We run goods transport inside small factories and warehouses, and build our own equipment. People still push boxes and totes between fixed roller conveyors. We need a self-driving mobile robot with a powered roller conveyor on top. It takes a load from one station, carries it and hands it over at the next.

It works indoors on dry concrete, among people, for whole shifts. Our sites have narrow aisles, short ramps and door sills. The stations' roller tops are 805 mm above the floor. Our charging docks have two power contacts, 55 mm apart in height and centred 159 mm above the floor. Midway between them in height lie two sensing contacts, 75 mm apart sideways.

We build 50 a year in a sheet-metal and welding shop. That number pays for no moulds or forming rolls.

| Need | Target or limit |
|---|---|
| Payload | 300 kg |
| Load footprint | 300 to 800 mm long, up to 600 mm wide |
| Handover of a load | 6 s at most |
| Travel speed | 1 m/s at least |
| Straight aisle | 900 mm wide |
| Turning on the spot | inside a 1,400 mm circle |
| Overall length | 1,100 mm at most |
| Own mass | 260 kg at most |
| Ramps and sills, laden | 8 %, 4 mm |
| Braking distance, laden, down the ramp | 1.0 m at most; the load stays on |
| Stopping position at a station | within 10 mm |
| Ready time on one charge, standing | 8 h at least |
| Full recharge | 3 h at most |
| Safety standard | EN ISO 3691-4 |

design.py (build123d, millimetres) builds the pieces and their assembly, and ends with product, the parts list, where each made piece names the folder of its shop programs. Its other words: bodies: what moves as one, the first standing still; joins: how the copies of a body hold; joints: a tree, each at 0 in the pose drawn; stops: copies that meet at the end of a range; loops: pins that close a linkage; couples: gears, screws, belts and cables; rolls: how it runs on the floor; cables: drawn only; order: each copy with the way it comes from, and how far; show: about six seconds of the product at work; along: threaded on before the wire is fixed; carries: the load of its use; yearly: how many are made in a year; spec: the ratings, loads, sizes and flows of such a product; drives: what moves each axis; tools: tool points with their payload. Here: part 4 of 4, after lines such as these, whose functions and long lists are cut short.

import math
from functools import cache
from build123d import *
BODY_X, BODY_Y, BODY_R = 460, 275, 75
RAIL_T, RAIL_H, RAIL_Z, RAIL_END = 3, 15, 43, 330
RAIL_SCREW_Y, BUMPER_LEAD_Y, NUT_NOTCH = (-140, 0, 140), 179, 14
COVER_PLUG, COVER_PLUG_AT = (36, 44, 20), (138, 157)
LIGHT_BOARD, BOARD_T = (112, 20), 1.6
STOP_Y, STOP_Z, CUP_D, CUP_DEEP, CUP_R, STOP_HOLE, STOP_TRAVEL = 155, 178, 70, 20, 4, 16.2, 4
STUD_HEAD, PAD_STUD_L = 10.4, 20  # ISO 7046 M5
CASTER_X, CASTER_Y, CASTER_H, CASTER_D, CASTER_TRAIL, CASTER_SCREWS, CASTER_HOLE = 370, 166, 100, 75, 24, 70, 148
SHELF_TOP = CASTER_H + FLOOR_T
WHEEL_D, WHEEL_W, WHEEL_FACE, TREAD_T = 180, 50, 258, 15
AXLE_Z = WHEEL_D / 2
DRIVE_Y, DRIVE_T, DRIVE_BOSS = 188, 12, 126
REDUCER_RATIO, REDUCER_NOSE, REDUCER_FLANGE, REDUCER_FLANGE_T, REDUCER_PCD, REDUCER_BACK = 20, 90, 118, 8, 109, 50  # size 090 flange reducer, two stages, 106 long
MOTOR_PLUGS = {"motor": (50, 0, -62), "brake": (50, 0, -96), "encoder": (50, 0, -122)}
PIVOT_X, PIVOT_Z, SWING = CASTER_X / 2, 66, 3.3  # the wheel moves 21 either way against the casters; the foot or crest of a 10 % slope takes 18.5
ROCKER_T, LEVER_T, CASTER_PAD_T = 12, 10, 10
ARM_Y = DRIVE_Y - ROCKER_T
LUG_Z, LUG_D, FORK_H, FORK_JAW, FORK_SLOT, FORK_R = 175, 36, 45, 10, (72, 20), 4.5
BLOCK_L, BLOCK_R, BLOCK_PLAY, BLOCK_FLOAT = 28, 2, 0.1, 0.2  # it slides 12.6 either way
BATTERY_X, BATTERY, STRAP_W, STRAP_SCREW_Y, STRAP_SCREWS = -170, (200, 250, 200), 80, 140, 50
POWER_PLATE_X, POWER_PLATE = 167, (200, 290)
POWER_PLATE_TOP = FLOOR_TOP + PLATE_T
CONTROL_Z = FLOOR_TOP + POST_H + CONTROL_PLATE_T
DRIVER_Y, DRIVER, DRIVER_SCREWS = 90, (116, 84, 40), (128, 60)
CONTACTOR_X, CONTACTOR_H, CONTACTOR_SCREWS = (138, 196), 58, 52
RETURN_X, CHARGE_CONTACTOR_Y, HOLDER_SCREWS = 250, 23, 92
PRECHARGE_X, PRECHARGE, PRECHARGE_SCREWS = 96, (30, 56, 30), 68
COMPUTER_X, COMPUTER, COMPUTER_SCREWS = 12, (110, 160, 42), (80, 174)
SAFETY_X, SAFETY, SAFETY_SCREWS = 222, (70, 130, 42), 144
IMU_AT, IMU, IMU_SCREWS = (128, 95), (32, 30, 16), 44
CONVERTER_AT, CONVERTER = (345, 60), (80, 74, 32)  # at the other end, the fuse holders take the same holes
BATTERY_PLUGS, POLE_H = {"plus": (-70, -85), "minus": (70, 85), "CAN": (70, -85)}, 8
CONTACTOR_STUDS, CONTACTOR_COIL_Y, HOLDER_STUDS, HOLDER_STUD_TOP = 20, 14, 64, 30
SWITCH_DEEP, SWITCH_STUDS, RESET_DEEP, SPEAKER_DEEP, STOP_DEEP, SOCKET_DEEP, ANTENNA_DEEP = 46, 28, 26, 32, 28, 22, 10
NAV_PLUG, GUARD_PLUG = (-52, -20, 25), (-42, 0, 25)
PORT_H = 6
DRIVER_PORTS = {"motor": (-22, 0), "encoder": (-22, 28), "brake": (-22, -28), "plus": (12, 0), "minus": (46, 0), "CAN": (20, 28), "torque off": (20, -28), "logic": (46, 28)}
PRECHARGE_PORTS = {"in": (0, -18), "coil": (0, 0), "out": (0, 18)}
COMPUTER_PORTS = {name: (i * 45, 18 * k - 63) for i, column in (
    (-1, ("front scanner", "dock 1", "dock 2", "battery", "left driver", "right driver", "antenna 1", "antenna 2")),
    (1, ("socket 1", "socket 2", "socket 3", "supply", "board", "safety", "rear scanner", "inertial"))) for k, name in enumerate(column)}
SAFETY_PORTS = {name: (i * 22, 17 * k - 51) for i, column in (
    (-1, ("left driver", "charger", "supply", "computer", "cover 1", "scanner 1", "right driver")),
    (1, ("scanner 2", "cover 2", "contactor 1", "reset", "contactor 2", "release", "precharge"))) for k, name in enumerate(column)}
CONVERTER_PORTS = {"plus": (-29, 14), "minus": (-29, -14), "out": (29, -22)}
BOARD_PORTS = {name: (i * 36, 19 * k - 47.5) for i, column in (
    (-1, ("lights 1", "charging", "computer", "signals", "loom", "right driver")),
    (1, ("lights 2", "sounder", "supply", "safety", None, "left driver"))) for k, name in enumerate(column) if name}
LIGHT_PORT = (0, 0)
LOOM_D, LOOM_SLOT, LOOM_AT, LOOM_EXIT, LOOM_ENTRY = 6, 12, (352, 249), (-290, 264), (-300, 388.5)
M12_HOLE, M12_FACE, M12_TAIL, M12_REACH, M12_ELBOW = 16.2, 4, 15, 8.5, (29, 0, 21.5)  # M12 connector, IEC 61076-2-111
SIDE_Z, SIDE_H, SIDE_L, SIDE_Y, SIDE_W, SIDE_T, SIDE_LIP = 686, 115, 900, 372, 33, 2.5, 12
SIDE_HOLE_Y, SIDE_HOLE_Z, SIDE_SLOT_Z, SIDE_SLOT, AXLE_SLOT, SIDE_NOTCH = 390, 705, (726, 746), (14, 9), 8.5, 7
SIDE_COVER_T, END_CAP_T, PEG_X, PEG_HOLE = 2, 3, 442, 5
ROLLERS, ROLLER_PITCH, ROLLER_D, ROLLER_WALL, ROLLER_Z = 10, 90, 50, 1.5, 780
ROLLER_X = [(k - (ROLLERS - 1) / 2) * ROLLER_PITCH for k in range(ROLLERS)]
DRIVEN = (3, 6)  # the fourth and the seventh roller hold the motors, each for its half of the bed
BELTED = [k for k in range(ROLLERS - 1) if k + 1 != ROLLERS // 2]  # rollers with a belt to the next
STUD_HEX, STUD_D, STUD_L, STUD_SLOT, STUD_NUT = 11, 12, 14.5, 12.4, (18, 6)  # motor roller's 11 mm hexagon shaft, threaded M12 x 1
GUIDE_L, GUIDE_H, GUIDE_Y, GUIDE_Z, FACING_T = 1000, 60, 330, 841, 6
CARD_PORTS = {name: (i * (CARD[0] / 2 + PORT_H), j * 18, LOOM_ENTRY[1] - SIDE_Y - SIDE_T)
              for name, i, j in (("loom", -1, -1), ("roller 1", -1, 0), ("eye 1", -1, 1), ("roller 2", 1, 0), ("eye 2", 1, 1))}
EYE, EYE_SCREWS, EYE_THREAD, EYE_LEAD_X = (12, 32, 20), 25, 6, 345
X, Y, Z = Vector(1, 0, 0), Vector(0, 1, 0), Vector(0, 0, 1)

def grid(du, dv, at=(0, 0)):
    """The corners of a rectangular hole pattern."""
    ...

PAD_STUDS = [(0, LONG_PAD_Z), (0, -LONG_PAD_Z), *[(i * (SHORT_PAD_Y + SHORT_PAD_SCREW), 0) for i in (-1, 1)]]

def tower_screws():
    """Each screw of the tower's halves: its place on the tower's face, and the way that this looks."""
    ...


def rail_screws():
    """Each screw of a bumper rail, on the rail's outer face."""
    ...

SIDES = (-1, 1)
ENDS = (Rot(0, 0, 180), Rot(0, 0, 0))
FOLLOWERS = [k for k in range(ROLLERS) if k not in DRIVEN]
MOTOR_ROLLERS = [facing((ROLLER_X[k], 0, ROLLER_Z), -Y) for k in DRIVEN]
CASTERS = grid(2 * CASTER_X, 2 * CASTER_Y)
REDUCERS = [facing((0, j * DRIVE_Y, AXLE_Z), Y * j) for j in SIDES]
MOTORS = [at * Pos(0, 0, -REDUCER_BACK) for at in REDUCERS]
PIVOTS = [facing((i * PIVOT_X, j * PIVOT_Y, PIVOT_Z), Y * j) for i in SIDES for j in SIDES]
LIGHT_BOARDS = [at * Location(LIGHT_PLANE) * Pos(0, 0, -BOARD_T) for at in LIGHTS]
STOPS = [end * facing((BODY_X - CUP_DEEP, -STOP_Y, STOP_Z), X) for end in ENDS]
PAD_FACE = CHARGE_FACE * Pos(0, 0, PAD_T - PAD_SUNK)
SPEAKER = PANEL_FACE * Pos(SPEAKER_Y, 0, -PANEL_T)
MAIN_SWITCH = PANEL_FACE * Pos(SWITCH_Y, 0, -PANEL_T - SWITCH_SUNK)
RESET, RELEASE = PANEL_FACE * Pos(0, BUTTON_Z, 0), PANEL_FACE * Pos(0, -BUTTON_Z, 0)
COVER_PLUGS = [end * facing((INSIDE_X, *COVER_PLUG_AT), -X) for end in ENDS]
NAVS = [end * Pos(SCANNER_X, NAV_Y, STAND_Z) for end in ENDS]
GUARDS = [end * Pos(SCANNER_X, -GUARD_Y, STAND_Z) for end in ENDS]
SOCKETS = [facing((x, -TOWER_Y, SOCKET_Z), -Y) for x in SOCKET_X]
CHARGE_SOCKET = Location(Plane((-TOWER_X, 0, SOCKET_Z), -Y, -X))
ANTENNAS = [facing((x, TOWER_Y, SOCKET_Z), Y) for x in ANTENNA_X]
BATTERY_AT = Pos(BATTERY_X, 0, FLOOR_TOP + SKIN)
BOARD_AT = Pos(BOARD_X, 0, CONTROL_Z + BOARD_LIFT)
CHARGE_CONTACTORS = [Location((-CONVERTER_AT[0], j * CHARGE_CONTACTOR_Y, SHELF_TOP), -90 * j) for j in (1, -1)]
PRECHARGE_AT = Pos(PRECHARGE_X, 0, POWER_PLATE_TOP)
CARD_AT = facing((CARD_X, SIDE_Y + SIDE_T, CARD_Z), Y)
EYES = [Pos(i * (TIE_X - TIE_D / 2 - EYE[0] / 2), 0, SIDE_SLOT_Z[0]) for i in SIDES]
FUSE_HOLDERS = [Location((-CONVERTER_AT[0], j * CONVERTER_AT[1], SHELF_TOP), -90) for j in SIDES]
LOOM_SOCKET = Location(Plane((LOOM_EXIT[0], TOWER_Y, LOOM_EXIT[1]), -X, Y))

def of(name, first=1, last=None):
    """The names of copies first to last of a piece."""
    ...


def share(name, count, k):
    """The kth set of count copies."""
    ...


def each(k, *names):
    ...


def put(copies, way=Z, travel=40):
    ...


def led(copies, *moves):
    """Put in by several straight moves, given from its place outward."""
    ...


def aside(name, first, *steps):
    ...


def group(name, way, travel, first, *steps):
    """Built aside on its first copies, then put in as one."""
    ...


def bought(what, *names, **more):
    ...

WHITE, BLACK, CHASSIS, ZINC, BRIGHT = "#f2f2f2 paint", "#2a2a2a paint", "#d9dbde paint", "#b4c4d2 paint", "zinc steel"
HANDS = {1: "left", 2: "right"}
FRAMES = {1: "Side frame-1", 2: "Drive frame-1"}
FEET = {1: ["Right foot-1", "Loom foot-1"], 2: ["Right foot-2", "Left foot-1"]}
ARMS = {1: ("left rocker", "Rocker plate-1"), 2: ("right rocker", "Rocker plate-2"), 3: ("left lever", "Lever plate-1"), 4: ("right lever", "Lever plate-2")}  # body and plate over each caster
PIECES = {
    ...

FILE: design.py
    **bought("ISO4035 M12x1", "Motor roller nut"), **bought("ISO7380 M4x20", "Switch screw", finish=BRIGHT),
    **bought("TAPPING 2.9x9.5", "Light screw"), **bought("TAPPING 4.2x16", "Finger guard screw"),
}

BODIES, JOINS, JOINTS, COUPLES, JOINT_STOPS, LOOPS, DRIVES = {"base": of("Floor")}, [], [], [], [], [], []


def hinge(name, on, copies, at, axis, **more):
    BODIES[name] = copies
    JOINTS.append({"name": name, "type": "hinge", "on": on, "moves": name, "at": at, "axis": tuple(axis), **more})


# The chassis, the bogies' arms, the end covers and the stand are MIG welded. The deck frame, bolted to the top rails, holds them level meanwhile.
for k in (1, 2):
    JOINS += [[a, b, "weld"] for a, b in (
        (f"Bulkhead-{k}", "Floor-1"), (f"End plate-{k}", "Floor-1"), (f"Wall-{k}", "Floor-1"), each(k, "Shelf", "Bulkhead"), each(k, "Shelf", "End plate"), each(k, "Top rail", "Wall"),
        *[(sill, other) for sill in share("Sill", 2, k) for other in ("Floor-1", f"Bulkhead-{k}")], *[(wall, other) for wall in of("Wall", 1, 2) for other in each(k, "Bulkhead", "Shelf")],
        each(k, "Cover top", "Cover wall"), each(k, "Stop cup", "Cover wall"),
        *zip(share("Leg", 2, k), FEET[k]), *[(bar, f"Crossbeam-{k}") for bar in share("Leg", 2, k) + of("Stretcher", 1, 2)])]
    JOINS += [[*each(k, "Reducer input", "Motor rotor"), "clamp"]]
    JOINS += [[*each(k, "Wheel dowel", "Hub"), "press"], [*each(k, "Bumper", "Bumper rail"), "glue"], [*each(k, "Cover plug", "Cover wall"), "glue"]]
    JOINS += [[c, f"Rocker plate-{k}", "press"] for c in share("Lap dowel", 2, k)] + [[c, FRAMES[k], "snap"] for c in share("End cap", 2, k)]
    JOINS += [[c, f"Frame cover-{k}", "glue"] for c in share("Cover hook", 6, k)]
    JOINS += [[c, f"Cover wall-{k}", "glue"] for c in share("Light box", 2, k)] + [[a, b, "glue"] for a, b in zip(share("Lens", 2, k), share("Light box", 2, k))]
JOINS += [["Battery foam-1", "Battery strap-1", "glue"], ["Foot grommet-1", "Loom foot-1", "snap"], *[[c, FRAMES[2], "snap"] for c in of("Frame grommet") + of("Eye grommet", 1, 2)]]

for (k, (name, plate)), at in zip(ARMS.items(), PIVOTS):
    hinge(name, "base", [plate, *each(k, "Rocker tube", "Caster pad", "Caster plate"), *share("Pivot bush", 2, k), *share("Caster bolt", 4, k)], tuple(at.position), Y,
          **({"range": [-SWING, SWING]} if k in HANDS else {}))
    JOINS += [[c, plate, "weld"] for c in each(k, "Rocker tube", "Caster pad")] + [[c, f"Rocker tube-{k}", "press"] for c in share("Pivot bush", 2, k)]

for k, j in enumerate(SIDES, 1):
    rocker, lever, block, wheel, motor = (f"{HANDS[k]} {part}" for part in ("rocker", "lever", "block", "wheel", "motor"))
    BODIES[rocker] += [*each(k, "Drive plate", "Shoulder screw", "Reducer housing", "Reducer plug", "Motor stator", "Motor brake", "Motor encoder"),
                       *share("Lap dowel", 2, k), *share("Lap screw", 4, k), *share("Reducer screw", 8, k), *share("Motor screw", 4, k)]
    lug, reach = (0, j * (ARM_Y + LEVER_T / 2), LUG_Z), (FORK_SLOT[0] - BLOCK_L) / 2 - FORK_R
    BODIES[block] = of("Slide block", k)
    JOINTS.append({"name": block, "type": "slide", "on": lever, "moves": block, "at": lug, "axis": tuple(X), "range": [-reach, reach]})
    LOOPS.append({"between": [block, rocker], "at": lug, "axis": tuple(Y)})
    hinge(wheel, rocker, [*each(k, "Hub", "Tread", "Reducer output", "Wheel dowel"), *share("Wheel screw", 6, k)], (0, j * (WHEEL_FACE - WHEEL_W / 2), AXLE_Z), Y)
    hinge(motor, rocker, each(k, "Motor rotor", "Reducer input", "Clamp screw"), (0, j * (DRIVE_Y - REDUCER_BACK), AXLE_Z), Y)
    COUPLES.append({"follows": motor, "drive": wheel, "ratio": REDUCER_RATIO, "between": each(k, "Reducer input", "Reducer output"), "unit": True})
    JOINT_STOPS += [{"joint": rocker, "at": i * SWING, "between": [f"Rocker plate-{k}", buffer]} for i, buffer in zip(SIDES, share("Buffer", 2, k))]
    DRIVES.append({"joint": wheel, "by": each(k, "Motor stator", "Motor rotor"), "rated": 45, "peak": 130, "speed": 764, "brake": True})  # 2.39 N m x 20 x 0.94; 1.2 m/s

for k, (x, y) in enumerate(CASTERS, 1):
    hinge(f"caster {k}", ARMS[k][0], of("Caster fork", k), (x, y, CASTER_H - 12), Z)
    hinge(f"caster wheel {k}", f"caster {k}", of("Caster wheels", k), (x + CASTER_TRAIL, y, CASTER_D / 2), Y)

for k, (i, at) in enumerate(zip(SIDES, STOPS), 1):
    BODIES[f"stop {k}"] = of("Stop button head", k)
    JOINTS.append({"name": f"stop {k}", "type": "slide", "on": "base", "moves": f"stop {k}", "at": tuple(at.position), "axis": (-i, 0, 0), "range": [0, STOP_TRAVEL]})

HEADS = {**{k: f"Motor roller head-{n}" for n, k in enumerate(DRIVEN, 1)}, **{k: f"Roller head-{n}" for n, k in enumerate(FOLLOWERS, 1)}}
ZONES = dict(zip(DRIVEN, ("front rollers", "rear rollers")))
for n, k in enumerate(DRIVEN, 1):
    hinge(ZONES[k], "base", each(n, "Motor roller tube", "Motor roller head", "Motor roller cap"), (ROLLER_X[k], 0, ROLLER_Z), Y)
    DRIVES.append({"joint": ZONES[k], "by": each(n, "Motor roller drive", "Motor roller tube"), "rated": 7.2, "peak": 15, "speed": 460, "brake": True})  # 80 W x 0.73 at 0.2 m/s

# Each follower, outward from its motor roller: its copy, its place in the bed, and the neighbour that drives it
CHAIN = [(FOLLOWERS.index(k) + 1, k, k + 1 if k < motor else k - 1) for motor in DRIVEN
         for k in sorted(FOLLOWERS, key=lambda k: abs(k - motor)) if ROLLER_X[k] * ROLLER_X[motor] > 0]
for n, k, leader in CHAIN:
    hinge(f"roller {k + 1}", "base", each(n, "Roller tube", "Roller head", "Roller cap"), (ROLLER_X[k], 0, ROLLER_Z), Y)
    COUPLES.append({"follows": f"roller {k + 1}", "drive": ZONES.get(leader, f"roller {leader + 1}"), "between": [HEADS[k], HEADS[leader]], "belt": f"Belt-{BELTED.index(min(k, leader)) + 1}"})
    JOINS += [[c, f"Roller tube-{n}", "press"] for c in each(n, "Roller head", "Roller cap")] + [[c, f"Roller axle-{n}", "press"] for c in each(n, "Head sleeve", "Cap sleeve")]


def chassis_steps():
    return [{"put": of("Floor")}, put(of("Bulkhead", 1, 2)), put(of("End plate", 1, 2)), *[led(of("Shelf", k), Z * 20, X * i * 10, Z * 130) for k, i in enumerate(SIDES, 1)],
            put(of("Wall", 1, 2), Z, 190), put(of("Sill", 1, 4), Z, 90), put(of("Top rail", 1, 2)), put(of("Buffer", 1, 4))]


def bogie_steps():
    """Each arm comes in from its end, over the bulkhead's wing and under the wall's end. The last bolt of a caster lies over its wheels, which are swung half round for it."""
    steps = []
    for (k, (name, plate)), (i, j) in zip(ARMS.items(), grid(2, 2)):
        out = Y * j
        dowels = [put(share("Lap dowel", 2, k), out)] if k in HANDS else []
        steps += [aside(name, [plate], put(of("Rocker tube", k), -out, 100), put(of("Caster pad", k), -Z), *[put([c], out * n) for c, n in zip(share("Pivot bush", 2, k), SIDES)], *dowels),
                  led([f"@{name}"], Z * 13, X * i * 35, Z * 53, X * i * 480), put(of("Pivot pin", k), out, 125), put(of("Pin washer", k), -out, 15), put(of("Pin screw", k), -out, 25)]
    bolts, swung = of("Caster bolt", 1, 16), {wheels: (-2 * CASTER_TRAIL, 0, 0) for wheels in of("Caster wheels", 1, 4)}
    return [*steps, *[put(each(k, "Caster plate", "Caster fork", "Caster wheels"), -Z, 90) for k in ARMS],
            put([bolt for bolt in bolts if bolt not in bolts[3::4]], -Z, 100), {**put(bolts[3::4], -Z, 100), "aside": swung}]


def drive_steps(k):
    """Nothing is pressed through a bearing: the motor's shaft slides in and is clamped, and the wheel takes its dowel on the bench, with an anvil under the hub's web.
    The drive slides in from the side: its block into the lever's slot, and its plate onto the rocker's dowels."""
    out, access = Y * SIDES[k - 1], Plane(REDUCERS[k - 1]).y_dir
    return [*group(f"{HANDS[k]} drive", out, 300, of("Drive plate", k),
                   put(each(k, "Reducer housing", "Reducer input", "Reducer output"), -out, 90), put(share("Reducer screw", 8, k), -out),
                   put(each(k, "Motor stator", "Motor rotor", "Motor brake", "Motor encoder"), -out), put(share("Motor screw", 4, k), -out, 160),
                   put(of("Clamp screw", k), access, 60), put(of("Reducer plug", k), access, 20),
                   *group(f"{HANDS[k]} wheel", out, 60, each(k, "Hub", "Tread"), put(of("Wheel dowel", k), out)),
                   put(share("Wheel screw", 6, k), out), put(of("Slide block", k), -out), put(of("Shoulder screw", k), -out)),
            put(share("Lap screw", 4, k), out, 80)]


def scanner_steps():
    """The stands are screwed on from inside, while the bays are empty."""
    steps = []
    for k in (1, 2):
        steps += [*group(f"navigation scanner {k}", Z, 160, of("Scanner stand", k), put(each(k, "Navigation scanner", "Navigation scanner window", "Navigation scanner cap")), put(share("Navigation scanner screw", 4, k), -Z)),
                  *group(f"obstacle scanner {k}", Z, 160, of("Obstacle stand", k), put(each(k, "Obstacle scanner", "Obstacle scanner head")), put(share("Obstacle scanner screw", 2, k), -Z))]
    return steps + [put(share("Stand screw", 4, k), -Y * j) for k, j in enumerate(SIDES, 1)]

def electric_steps():
    return [put(of("Battery tray"), Z, 260), put(of("Battery"), Z, 260), *group("battery strap", Z, 260, of("Battery strap"), put(of("Battery foam"), -Z, 210)), put(of("Strap screw", 1, 4)),
            *group("power plate", Z, 260, of("Power plate"), put([*of("Servo driver", 1, 2), *of("Drive contactor", 1, 2), *each(1, "Return bar", "Precharge unit")]), put(of("Power unit screw", 1, 16))),
            put(of("Power plate screw", 1, 4)), put(of("Post", 1, 6)),
            *group("control plate", Z, 130, of("Control plate"), put(each(1, "Navigation computer", "Safety controller", "Inertial sensor")), put(of("Control unit screw", 1, 8)),
                   put(of("Board spacer", 1, 4)), put(of("Power board")), put(of("Board screw", 1, 4))),
            put(of("Post screw", 1, 6)), put([*of("Converter", 1, 2), *of("Charge contactor", 1, 2), *each(1, "Main fuse", "Charge fuse")]), put(of("Shelf unit screw", 1, 12)),
            put(of("Face bracket", 1, 2)), put(of("Face bracket screw", 1, 4)),
            *group("charging face", -X, 40, of("Charging plate"), put([*of("Long pad", 1, 2), *of("Short pad", 1, 2)], -X), put([*of("Pad screw", 1, 6), *of("Pad stud", 1, 4)], -X),
                   put(of("Pad sleeve", 1, 4), X), put(of("Pad nut", 1, 4), X)),
            put(of("Charging plate screw", 1, 2), -X), put(of("Panel spacer", 1, 2), X),
            *group("control panel", X, 80, of("Control panel"), put(each(1, "Reset button", "Brake release switch"), X), put(each(1, "Reset button nut", "Brake release nut"), -X),
                   put(of("Speaker"), -X), put(of("Speaker screw", 1, 4), -X), put(of("Switch spacer", 1, 4), -X), put(each(1, "Main switch", "Main switch knob"), -X), put(of("Switch screw", 1, 4), X)),
            put(of("Control panel screw", 1, 2), X)]


def cover_steps():
    steps = []
    for k, j in enumerate(SIDES, 1):
        out = Y * j
        steps += [put(of("Side panel", k), out, 120), put(share("Side panel screw", 4, k), out), put(of("Skirt", k), out), put(share("Skirt screw", 4, k), out)]
    for k, i in enumerate(SIDES, 1):
        out = X * i
        lights = [step for n, j in zip((2 * k - 1, 2 * k), (i, -i)) for way in [(out + Y * j).normalized()] for step in (
            *group(f"light {n}", -way, 40, of("Light box", n), put(of("Light board", n), -way), put(share("Light screw", 2, n), -way)), put(of("Lens", n), way))]
        rail = [step for bolt, lock, (_, way) in zip(share("Rail screw", 5, k), share("Rail nut", 5, k), rail_screws()) for step in (put([bolt], way * i), put([lock], -way * i))]
        steps += [*group(f"end cover {k}", out, 190, of("Cover wall", k), put(of("Stop cup", k), -out), put(of("Cover top", k)), *lights, put(of("Cover plug", k), -out),
                         put(each(k, "Stop button", "Stop button legend", "Stop button head"), out), put(of("Stop button nut", k), -out), put(of("Stop button contacts", k), -out),
                         put(of("Bumper rail", k), out, 140), *rail, put(of("Bumper", k), out, 190)),
                  put(share("Cover end screw", 2, k), out)]
    return steps + [put(share("Cover side screw", 2, k), Y * j) for k, j in enumerate(SIDES, 1)]


def deck_steps():
    return [*group("tower", Z, 80, of("Deck frame"), put(of("Tower front"), -Z), put(of("Tower rear"), -Z), *[put([c], way) for c, (_, way) in zip(of("Tower screw", 1, 10), tower_screws())],
                   put(of("Service socket", 1, 3), -Y), put(of("Socket plate"), Y), put(of("Socket screw", 1, 6), -Y), put(of("Charging socket"), X), put(of("Charging socket screw", 1, 2), -X),
                   put([*of("Antenna", 1, 2), *of("Loom socket")], Y), put([*of("Antenna nut", 1, 2), *of("Loom socket nut")], -Y)),
            put(of("Deck bar", 1, 2)), put(of("Deck frame screw", 1, 10)), put(of("Deck")), put(of("Deck screw", 1, 8)), put(of("Loom plug"), Y)]


def conveyor_steps():
    frames = [step for k, i in enumerate(SIDES, 1) for step in group(f"leg frame {k}", X * i, 40, of("Crossbeam", k), put(share("Leg", 2, k), -Z, 50), put(FEET[k], -Z, 50))]
    steps = group("stand", Z, 40, of("Stretcher"), *frames[:2], put(of("Stretcher", 2), X), *frames[2:])
    steps += [led(of("Foot grommet"), Z * 10, X * 70), put(of("Foot bolt", 1, 8), Z, 25),
              put(list(FRAMES.values())), put(of("Beam nut", 1, 4), Z, 15), put(of("Beam bolt", 1, 4), -Z), put(of("Frame grommet"), -Z, 15), put(of("Eye grommet", 1, 2), -Y, 15),
              put(of("Roller card"), Y), put(of("Card screw", 1, 2), Y), put(of("Card nut", 1, 2), -Y)]
    for k, i in enumerate(SIDES, 1):
        steps += group(f"tie rod {k}", Z, 90, of("Tie rod", k), put(of("Photo eye", k), -X * i), put(share("Eye screw", 2, k), -X * i))
    steps += [put(of("Tie screw", 1, 2), -Y), put(of("Tie screw", 3, 4), Y)]
    # Both frames stand. The rollers are lowered between them one by one, and each is screwed at both ends before the next.
    for n, k in enumerate(DRIVEN, 1):
        steps += [put(each(n, "Motor roller drive", "Motor roller tube", "Motor roller head", "Motor roller cap"), Z, 60), put(of("Left axle screw", k + 1), -Y),
                  led(of("Torque plate", n), Y * 14, -Z * 6, Y * 30), put(share("Torque plate screw", 2, n), Y), put(share("Torque plate nut", 2, n), -Y),
                  led(of("Motor roller nut", n), Y * 9, -Z * 6, Y * 30)]
    for n, k, leader in CHAIN:
        gap, onward = BELTED.index(min(k, leader)) + 1, X * (k - leader)
        steps += [led(of("Finger guard", gap), Y * 3, onward * 10, Z * 60), put(of("Finger guard screw", gap), -Y),
                  aside(f"follower {n}", of("Roller tube", n), put(each(n, "Roller head", "Head sleeve"), -Y), put(of("Roller axle", n), Y, 760), put(each(n, "Roller cap", "Cap sleeve"), Y)),
                  led([f"@follower {n}"], onward * 6, Z * 60),
                  {"put": of("Belt", gap), "in_place": "wound"},  # a closed loop: it hangs on the neighbour's head, and this roller's head stretches it
                  put(of("Left axle screw", k + 1), -Y), put(of("Right axle screw", n), Y)]
    steps += [put(of("Guide bracket", 1, 4)), put(of("Bracket bolt", 1, 4))]
    for k, j in enumerate(SIDES, 1):
        steps += [led(share("Bracket nut", 2, k), -Z * 15, Y * 40 * j),
                  *group(f"guide {k}", -Y * j, 20, of("Guide rail", k), put(of("Guide facing", k), -Y * j), put(share("Facing screw", 5, k), -Y * j)),
                  put(share("Guide bolt", 2, k), Y * j, 20), *group(f"frame cover {k}", X, SIDE_L + 10, of("Frame cover", k), put(share("Cover hook", 6, k), -Y * j)), *[put([c], X * j * n) for c, n in zip(share("End cap", 2, k), (1, -1))]]
    return steps


def cable(d, colour, start, moves, end, rocker=None, bend=3.5):
    """From start to end by straight moves: "z240" runs along z to 240, a bare letter as far as the end, "x10,z740" aslant. Its bends have a radius of bend diameters.
    A motor's lead starts on its rocker, and stands in a free loop from there."""
    corners = [start]
    for move in moves.split():
        corner = dict(zip("xyz", corners[-1]))
        corner.update({word[0]: float(word[1:] or getattr(end, word[0].upper())) for word in move.split(",")})
        corners.append(Vector(*corner.values()))
    ways = [(b - a).normalized() for a, b in zip(corners, corners[1:])]
    points = [(start, ways[0])]
    for at, u, v in zip(corners[1:], ways, ways[1:]):
        lead = bend * d * math.tan(math.radians(u.get_angle(v) / 2))
        points += [(at - u * lead, u), (at + v * lead, v)]
    points.append((end, ways[-1]))
    if rocker:
        del points[3:5]
    return {"d": d, "finish": f"{colour} rubber", "through": [[rocker if rocker and k < 3 else "base", tuple(at), tuple(way)] for k, (at, way) in enumerate(points)]}


def spot(place, *at):
    return (place * Pos(*at)).position


def plugs(place, height, ports):
    return {name: spot(place, *at, height) for name, at in ports.items()}


def cover_leads(k):
    """The leads that stay in an end cover: from its stop button, its two lights and its bumper to its plug."""
    i, plug, across, up = SIDES[k - 1], COVER_PLUGS[k - 1], COVER_PLUG[0] / 2, COVER_PLUG[1] / 2
    near, far = (spot(at, *LIGHT_PORT, 0) for at in LIGHT_BOARDS[2 * k - 2:2 * k])
    return [cable(4, "yellow", spot(STOPS[k - 1], 0, 0, -STOP_DEEP), f"x{397 * i} z223 x y z", spot(plug, 8, -up, 9)),
            cable(3, "black", near, f"x{395 * i},y{210 * i} z145 x,y{175 * i} y", spot(plug, across, 12, 9)),
            cable(3, "black", far, f"x{395 * i},y{-210 * i} z140 x{425 * i},y{-125 * i} z213 y{95 * i} x,y z", spot(plug, -8, -up, 9)),
            cable(3, "yellow", spot(ENDS[k - 1], BODY_X + RAIL_T, BUMPER_LEAD_Y, RAIL_Z), "x z y", spot(plug, across, -12, 9.5))]


def service_loop(i):
    """A fold of spare lead, with which an end cover is drawn off 190 and then unplugged."""
    return f"x{410 * i} z216 x{372 * i} z136 x{334 * i}"


PACK = plugs(BATTERY_AT, BATTERY[2] + POLE_H, BATTERY_PLUGS)
MAIN_FUSE, CHARGE_FUSE = ({"out": spot(at, 0, -HOLDER_STUDS / 2, HOLDER_STUD_TOP), "in": spot(at, 0, HOLDER_STUDS / 2, HOLDER_STUD_TOP)} for at in FUSE_HOLDERS)
RETURN = [Vector(RETURN_X, HOLDER_STUDS * (k / 5 - 0.5), POWER_PLATE_TOP + HOLDER_STUD_TOP) for k in range(6)]
SWITCH = [spot(MAIN_SWITCH, j * SWITCH_STUDS / 2, 0, -SWITCH_DEEP) for j in SIDES]
K1, K2, K3, K4 = ({"in": spot(at, -CONTACTOR_STUDS / 2, 0, CONTACTOR_H), "out": spot(at, CONTACTOR_STUDS / 2, 0, CONTACTOR_H), "coil": spot(at, 0, CONTACTOR_COIL_Y, CONTACTOR_H - 4)}
                  for at in (*[Pos(x, 0, POWER_PLATE_TOP) for x in CONTACTOR_X], *CHARGE_CONTACTORS))
BYPASS = plugs(PRECHARGE_AT, PRECHARGE[2] + PORT_H, PRECHARGE_PORTS)
LEFT, RIGHT = (plugs(Pos(POWER_PLATE_X, j * DRIVER_Y, POWER_PLATE_TOP), DRIVER[2] + PORT_H, DRIVER_PORTS) for j in SIDES)
LEFT_MOTOR, RIGHT_MOTOR = ({name: spot(at, *p) for name, p in MOTOR_PLUGS.items()} for at in MOTORS)
CONTROL_RAIL, CONVEYOR_RAIL = (plugs(Pos(CONVERTER_AT[0], j * CONVERTER_AT[1], SHELF_TOP), CONVERTER[2] + PORT_H, CONVERTER_PORTS) for j in SIDES)
CPU = plugs(Pos(COMPUTER_X, 0, CONTROL_Z), COMPUTER[2] + PORT_H, COMPUTER_PORTS)
GUARDIAN = plugs(Pos(SAFETY_X, 0, CONTROL_Z), SAFETY[2] + PORT_H, SAFETY_PORTS)
PANEL = plugs(BOARD_AT, BOARD_T, BOARD_PORTS)
STUDS = [spot(PAD_FACE, *p, -PAD_STUD_L) for p in PAD_STUDS]
HAND_CHARGER = plugs(CHARGE_SOCKET, -SOCKET_DEEP, {"plus": (6, 0), "minus": (-6, 0), "pilot": (0, -8)})
FRONT_COVER, REAR_COVER = (plugs(at, COVER_PLUG[2], {"stop": (-7, 0), "lights": (7, 0)}) for at in COVER_PLUGS)
ROLLER_CARD = {name: spot(CARD_AT, *at) for name, at in CARD_PORTS.items()}
NAV_LEADS, GUARD_LEADS = [spot(at, *NAV_PLUG) for at in NAVS], [spot(at, *GUARD_PLUG) for at in GUARDS]
SOCKET_LEADS, ANTENNA_LEADS = [spot(at, 0, 0, -SOCKET_DEEP) for at in SOCKETS], [spot(at, 0, 0, -ANTENNA_DEEP) for at in ANTENNAS]
LOOM_TAIL, EYE_LEADS = spot(LOOM_SOCKET, 0, 0, -M12_TAIL), [spot(at, i * 4, EYE[1] / 2, 0) for i, at in zip(SIDES, EYES)]

# Rails
#   48 V, 40 A: the pack, through the 60 A fuse and the main switch. Behind contactors K1 and K2 it feeds both servo drivers (20 A each, 60 A peak) and the conveyor's converter.
#     At a reset K1 and the precharge relay close first, and K2 follows after 0.5 s: 22 ohm on 4 mF, 2.5 A at most.
#   48 V, 16 A charging, through a 20 A fuse: the long pads through K3, which the computer closes on the dock, and the hand charger's socket through K4,
#     which only the charger's own 24 V on the pilot contacts closes. Pads and socket are dead otherwise, and K4's auxiliary contact keeps the drives off.
#   24 V control, 12 A: converter 1, through the power board's self-resetting fuses, for computer and navigation scanners (2 A), safety controller, obstacle scanners and coils (1.5 A),
#     both drivers' logic with encoders and brakes (1.6 A), and lights, sounder and K3 (1 A). It stays on in every stop.
#   24 V conveyor, 12 A: converter 2, through the loom, for the roller card (8 A, 12 A peak).
# Drivers and inputs
#   Each wheel's motor (orange), brake (black, 24 V) and encoder (green): its servo driver, on CAN (purple) from the computer.
#   The encoder's second channel goes on to the safety controller in the driver's torque-off cable.
#   Both motor rollers with their brakes and Hall sensors: the roller card, which the computer commands through the loom. The rollers are braked while the robot drives.
#   Stop buttons, bumpers, obstacle scanners, reset button and release key (yellow): the safety controller.
#   Navigation scanners and service sockets (blue), antennas, inertial sensor and dock pads: the computer. There is no fan.
# Stops
#   The treads carry half the weight, 2630 N of the laden 537 kg. Braking moves an eighth of that to the casters; at a friction of 0.5 they then grip with 1140 N.
#   The drivers ramp down at 1.7 m/s2 (910 N; 424 long from 1.2 m/s), with 48 N m a wheel at most. The safety controller watches, and takes their torque off at standstill or after 0.9 s (SS1); then the brakes fall in.
#   After a scanner's stop K1 and K2 stay closed; a stop button or bumper drops them too.
#   The brakes alone, if the ramp or the supply fails: 2 x 2.4 N m x 20 / 90 = 1067 N, twice the laden pull of 524 N on 10 %.
#   Down that slope, drivers or brakes stop it at 1.0 m/s2, in 710 from 1.2 m/s; the scanners' fields reach 1000.
#   In any stop 300 kg needs 600 N at most; the rollers' brakes hold 2 x 12 N m / 25 = 960 N on a centred load, but only 480 N on one that lies on one half of the bed.
#     So the computer centres every load before the robot travels, by the photo eyes and the motor rollers' Hall sensors.
#   The release key springs back, and is only an input of the safety controller. This takes the torque off and opens the brakes, through the torque-off cables, so that the robot is pushed by hand,
#     while the key is held, no stop button or bumper is pressed, and the speed is under 0.3 m/s. The pack keeps a tenth of its charge for this; a dead one takes the hand charger.
#   Limits: slopes of 10 %, steps of 5 mm (820 N of push laden, at a friction of 0.34), and 0.5 m/s2 sideways when laden.
# The long looms lie outside the walls, clear of the hatch. They are tied every 100 mm, but for the loops; ties and crimped lugs are left out
CABLES = [
    # 48 V, 10 mm2: pack, fuse, main switch, both contactors; 6 mm2 to each driver and back
    cable(7, "red", PACK["plus"], "z275 x,y z", MAIN_FUSE["in"]),
    cable(7, "red", MAIN_FUSE["out"], "z234 x-305 y-167 x300 y z x", SWITCH[0]),
    cable(7, "red", SWITCH[1], "x z y", K1["in"]),
    cable(7, "red", K1["out"], "x", K2["in"]),
    cable(3, "red", K1["out"], "z125 x,y z", BYPASS["in"]),
    cable(3, "red", BYPASS["out"], "z135 x,y z", K2["out"]),
    cable(5, "red", K2["out"], "x225 z140 y x z", LEFT["plus"]),
    cable(5, "red", K2["out"], "z140 x245 y x z", RIGHT["plus"]),
    cable(5, "black", LEFT["minus"], "z110 x z y", RETURN[0]),
    cable(5, "black", RIGHT["minus"], "z110 y z x", RETURN[5]),
    cable(7, "black", RETURN[4], "z150 x235,y135 z275 x y z", PACK["minus"]),
    # Converters; their plus leads are 6 mm2, to match the main fuse
    cable(5, "red", SWITCH[1], "z180 x,y z", CONTROL_RAIL["plus"]),
    cable(3, "black", CONTROL_RAIL["minus"], "z160 x270 z y x", RETURN[1]),
    cable(5, "red", K2["out"], "y25 x265 z165 y x z", CONVEYOR_RAIL["plus"]),
    cable(3, "black", CONVEYOR_RAIL["minus"], "z160 x y z", RETURN[3]),
    # Charging, 6 mm2: long pads and hand charger; the short pads sense the dock
    cable(5, "red", STUDS[0], "x-415 x,y z", K3["in"]),
    cable(5, "red", HAND_CHARGER["plus"], "x y,z220 z", K4["in"]),
    cable(5, "red", K4["out"], "y", K3["out"]),
    cable(5, "red", K3["out"], "z195 x,y z", CHARGE_FUSE["in"]),
    cable(5, "red", CHARGE_FUSE["out"], "z175 y-25 y,z", MAIN_FUSE["out"]),
    cable(5, "black", HAND_CHARGER["minus"], "x-340 z210 x-400,y-25 z x,y", STUDS[1]),
    cable(5, "black", STUDS[1], "x-415 y100 x-300 z234 y167 x245 y128 z125 x,y z", RETURN[2]),
    cable(3, "grey", HAND_CHARGER["pilot"], "x-348 x,y,z200 z", K4["coil"]),
    cable(2.5, "grey", STUDS[3], "x-395 y-90 x-290 z242 y-165 x-58 y x z", CPU["dock 1"]),
    cable(2.5, "grey", STUDS[2], "x-395 y90 x-290 z242 y165 x-58 y x z", CPU["dock 2"]),
    # Wheel motors
    cable(8, "orange", LEFT_MOTOR["motor"], "x80 z149 x,y z", LEFT["motor"], "left rocker"),
    cable(4, "black", LEFT_MOTOR["brake"], "x66 z135 x,y z", LEFT["brake"], "left rocker"),
    cable(5, "green", LEFT_MOTOR["encoder"], "x69 z140 x,y z", LEFT["encoder"], "left rocker"),
    cable(8, "orange", RIGHT_MOTOR["motor"], "x80 z149 x,y z", RIGHT["motor"], "right rocker"),
    cable(4, "black", RIGHT_MOTOR["brake"], "x66 z135 x,y z", RIGHT["brake"], "right rocker"),
    cable(5, "green", RIGHT_MOTOR["encoder"], "x69 z140 x,y z", RIGHT["encoder"], "right rocker"),
    # 24 V through the power board, two cores each
    cable(5, "black", CONTROL_RAIL["out"], "z170 y z240 x z", PANEL["supply"]),
    cable(4, "black", PANEL["computer"], "z245 y20 x y z", CPU["supply"]),
    cable(4, "black", PANEL["safety"], "z205 x135 y-50 z235 x,y z", GUARDIAN["supply"]),
    cable(4, "black", PANEL["left driver"], "z228 x180,y20 y-135 z130 x,y z", LEFT["logic"]),
    cable(4, "black", PANEL["right driver"], "z200 y142 z130 x,y z", RIGHT["logic"]),
    cable(3, "black", PANEL["charging"], "z236 x75,y20 y175 x-285 y x z", K3["coil"]),
    cable(3, "black", PANEL["sounder"], "z225 x380 y z x", spot(SPEAKER, 0, 0, -SPEAKER_DEEP)),
    # End covers, and the stop circuit with two channels in each cable
    *cover_leads(1),
    *cover_leads(2),
    cable(4, "black", FRONT_COVER["lights"], f"{service_loop(-1)} z250 x-298 y-175 x y z", PANEL["lights 1"]),
    cable(4, "black", REAR_COVER["lights"], f"{service_loop(1)} z262 x,y z", PANEL["lights 2"]),
    cable(5, "yellow", FRONT_COVER["stop"], f"{service_loop(-1)} z243 x-280 y-183 x160 y x z", GUARDIAN["cover 1"]),
    cable(5, "yellow", REAR_COVER["stop"], f"{service_loop(1)} z250 x,y z", GUARDIAN["cover 2"]),
    cable(5, "yellow", GUARD_LEADS[0], "x-335 y180 x-300 z247 x160 y x z", GUARDIAN["scanner 1"]),
    cable(5, "yellow", GUARD_LEADS[1], "x335 y-165 x z243 y z", GUARDIAN["scanner 2"]),
    cable(3, "yellow", spot(RESET, 0, 0, -RESET_DEEP), "x365 z235 x z", GUARDIAN["reset"]),
    cable(3, "yellow", spot(RELEASE, 0, 0, -RESET_DEEP), "x405 x358,y12 z233 x,y z", GUARDIAN["release"]),
    cable(3, "yellow", K4["coil"], "z258 x-270,y-100 y-166 x180 y-100 x,y z", GUARDIAN["charger"]),
    cable(3, "yellow", GUARDIAN["contactor 1"], "z235 x270 z115 x y z", K1["coil"]),
    cable(3, "yellow", GUARDIAN["contactor 2"], "z235 x270 z115 x,y z", K2["coil"]),
    cable(3, "yellow", GUARDIAN["precharge"], "z235 x270 z145 x,y z", BYPASS["coil"]),
    cable(4, "yellow", GUARDIAN["left driver"], "z250 x270 z160 x y z", LEFT["torque off"]),
    cable(4, "yellow", GUARDIAN["right driver"], "z235 y125 z160 x230 y x z", RIGHT["torque off"]),
    # Signals
    cable(4, "purple", CPU["left driver"], "z235 x75 y-125 z140 x,y z", LEFT["CAN"]),
    cable(4, "purple", CPU["right driver"], "z242 x75 y125 z150 x,y z", RIGHT["CAN"]),
    cable(3, "purple", CPU["battery"], "z265 x,y z", PACK["CAN"]),
    cable(4, "grey", CPU["safety"], "z255 x,y z", GUARDIAN["computer"]),
    cable(4, "grey", CPU["board"], "z235 x,y z", PANEL["signals"]),
    cable(3, "grey", CPU["inertial"], "z235 y x z", Vector(*IMU_AT, CONTROL_Z + IMU[2] + PORT_H)),
    cable(5, "blue", NAV_LEADS[0], "x-300 z240 x-45 y-130 x,y z", CPU["front scanner"]),
    cable(5, "blue", NAV_LEADS[1], "x300 z240 x y z", CPU["rear scanner"]),
    cable(4, "blue", SOCKET_LEADS[0], "y-135 x y z", CPU["socket 1"]),
    cable(4, "blue", SOCKET_LEADS[1], "y-130 x90 y x z", CPU["socket 2"]),
    cable(4, "blue", SOCKET_LEADS[2], "y-120 x100,z268 y x z", CPU["socket 3"]),
    cable(3, "black", ANTENNA_LEADS[0], "y176 x-52 y100 x,y z", CPU["antenna 1"]),
    cable(3, "black", ANTENNA_LEADS[1], "y145 x y z", CPU["antenna 2"]),
    # Conveyor: the loom is plugged to the tower. It is laid into the deck's and the foot's slots and the leg's open side, and its M12 plug passes the frame's hole
    cable(5, "black", CONVEYOR_RAIL["out"], "z264 x290 y166 x y", LOOM_TAIL),
    cable(3, "purple", PANEL["loom"], "z253 y166 x-250 x,z y", LOOM_TAIL),
    cable(LOOM_D, "black", spot(LOOM_SOCKET, *M12_ELBOW), f"x-333 x{-LOOM_AT[0]},y{LOOM_AT[1]} z625 x{LOOM_ENTRY[0]} y z x", ROLLER_CARD["loom"]),
    *[cable(5, "black", spot(at, 0, 0, -SIDE_Y - STUD_L), f"y401.5 z x{115 * i} x{95 * i},y x", ROLLER_CARD[f"roller {n}"], bend=3) for n, (i, at) in enumerate(zip(SIDES, MOTOR_ROLLERS), 1)],
    *[cable(3, "grey", ROLLER_CARD[f"eye {n}"], f"x{200 * i} x{260 * i},y396,z{SIDE_HOLE_Z} x{EYE_LEAD_X * i} y350 x,y300,z y", eye) for n, (i, eye) in enumerate(zip(SIDES, EYE_LEADS), 1)],
]

CARRIERS = of("Roller tube", 3, 6) + of("Motor roller tube", 1, 2)
product = {
    "name": "Roller conveyor mobile robot",
    "yearly": 50,
    "pieces": PIECES,
    "bodies": BODIES,
    "joins": JOINS,
    "joints": JOINTS,
    "stops": JOINT_STOPS,
    "couples": COUPLES,
    "loops": LOOPS,
    "drives": DRIVES,
    "rolls": {"along": [1, 0, 0], "wheels": [*[[f"{hand} wheel", f"Tread-{k}"] for k, hand in HANDS.items()], *[[f"caster wheel {k}", f"Caster wheels-{k}"] for k in range(1, 5)]]},
    "cables": CABLES,
    "order": [*chassis_steps(), *bogie_steps(), *drive_steps(1), *drive_steps(2), *scanner_steps(), *electric_steps(), *cover_steps(), *deck_steps(), *conveyor_steps()],
    "tools": [{"on": "Roller axle-4", "at": [0, 0, ROLLER_Z + ROLLER_D / 2], "payload_kg": 300}],  # the middle of the bed, on the rollers' tops
    "carries": [{"on": CARRIERS, "newtons": 2943}],
    "show": [{"move": {"roll": -600}, "seconds": 2}, {"light": True, "seconds": 0.5}, {"move": {zone: -920 for zone in ZONES.values()}, "seconds": 2, "steady": True},
             {"move": {"roll": -480, **{f"caster {k}": 180 for k in range(1, 5)}}, "seconds": 0.7}, {"move": {"roll": 0}, "seconds": 1.5}],
    "spec": {"grams": 230000, "size": [GUIDE_L, 2 * (SIDE_Y + SIDE_W + SIDE_COVER_T), GUIDE_Z + GUIDE_H / 2], "volts": 48,
             "loads": [{"joint": drive["joint"], "newton_metres": drive["peak"]} for drive in DRIVES]},
}
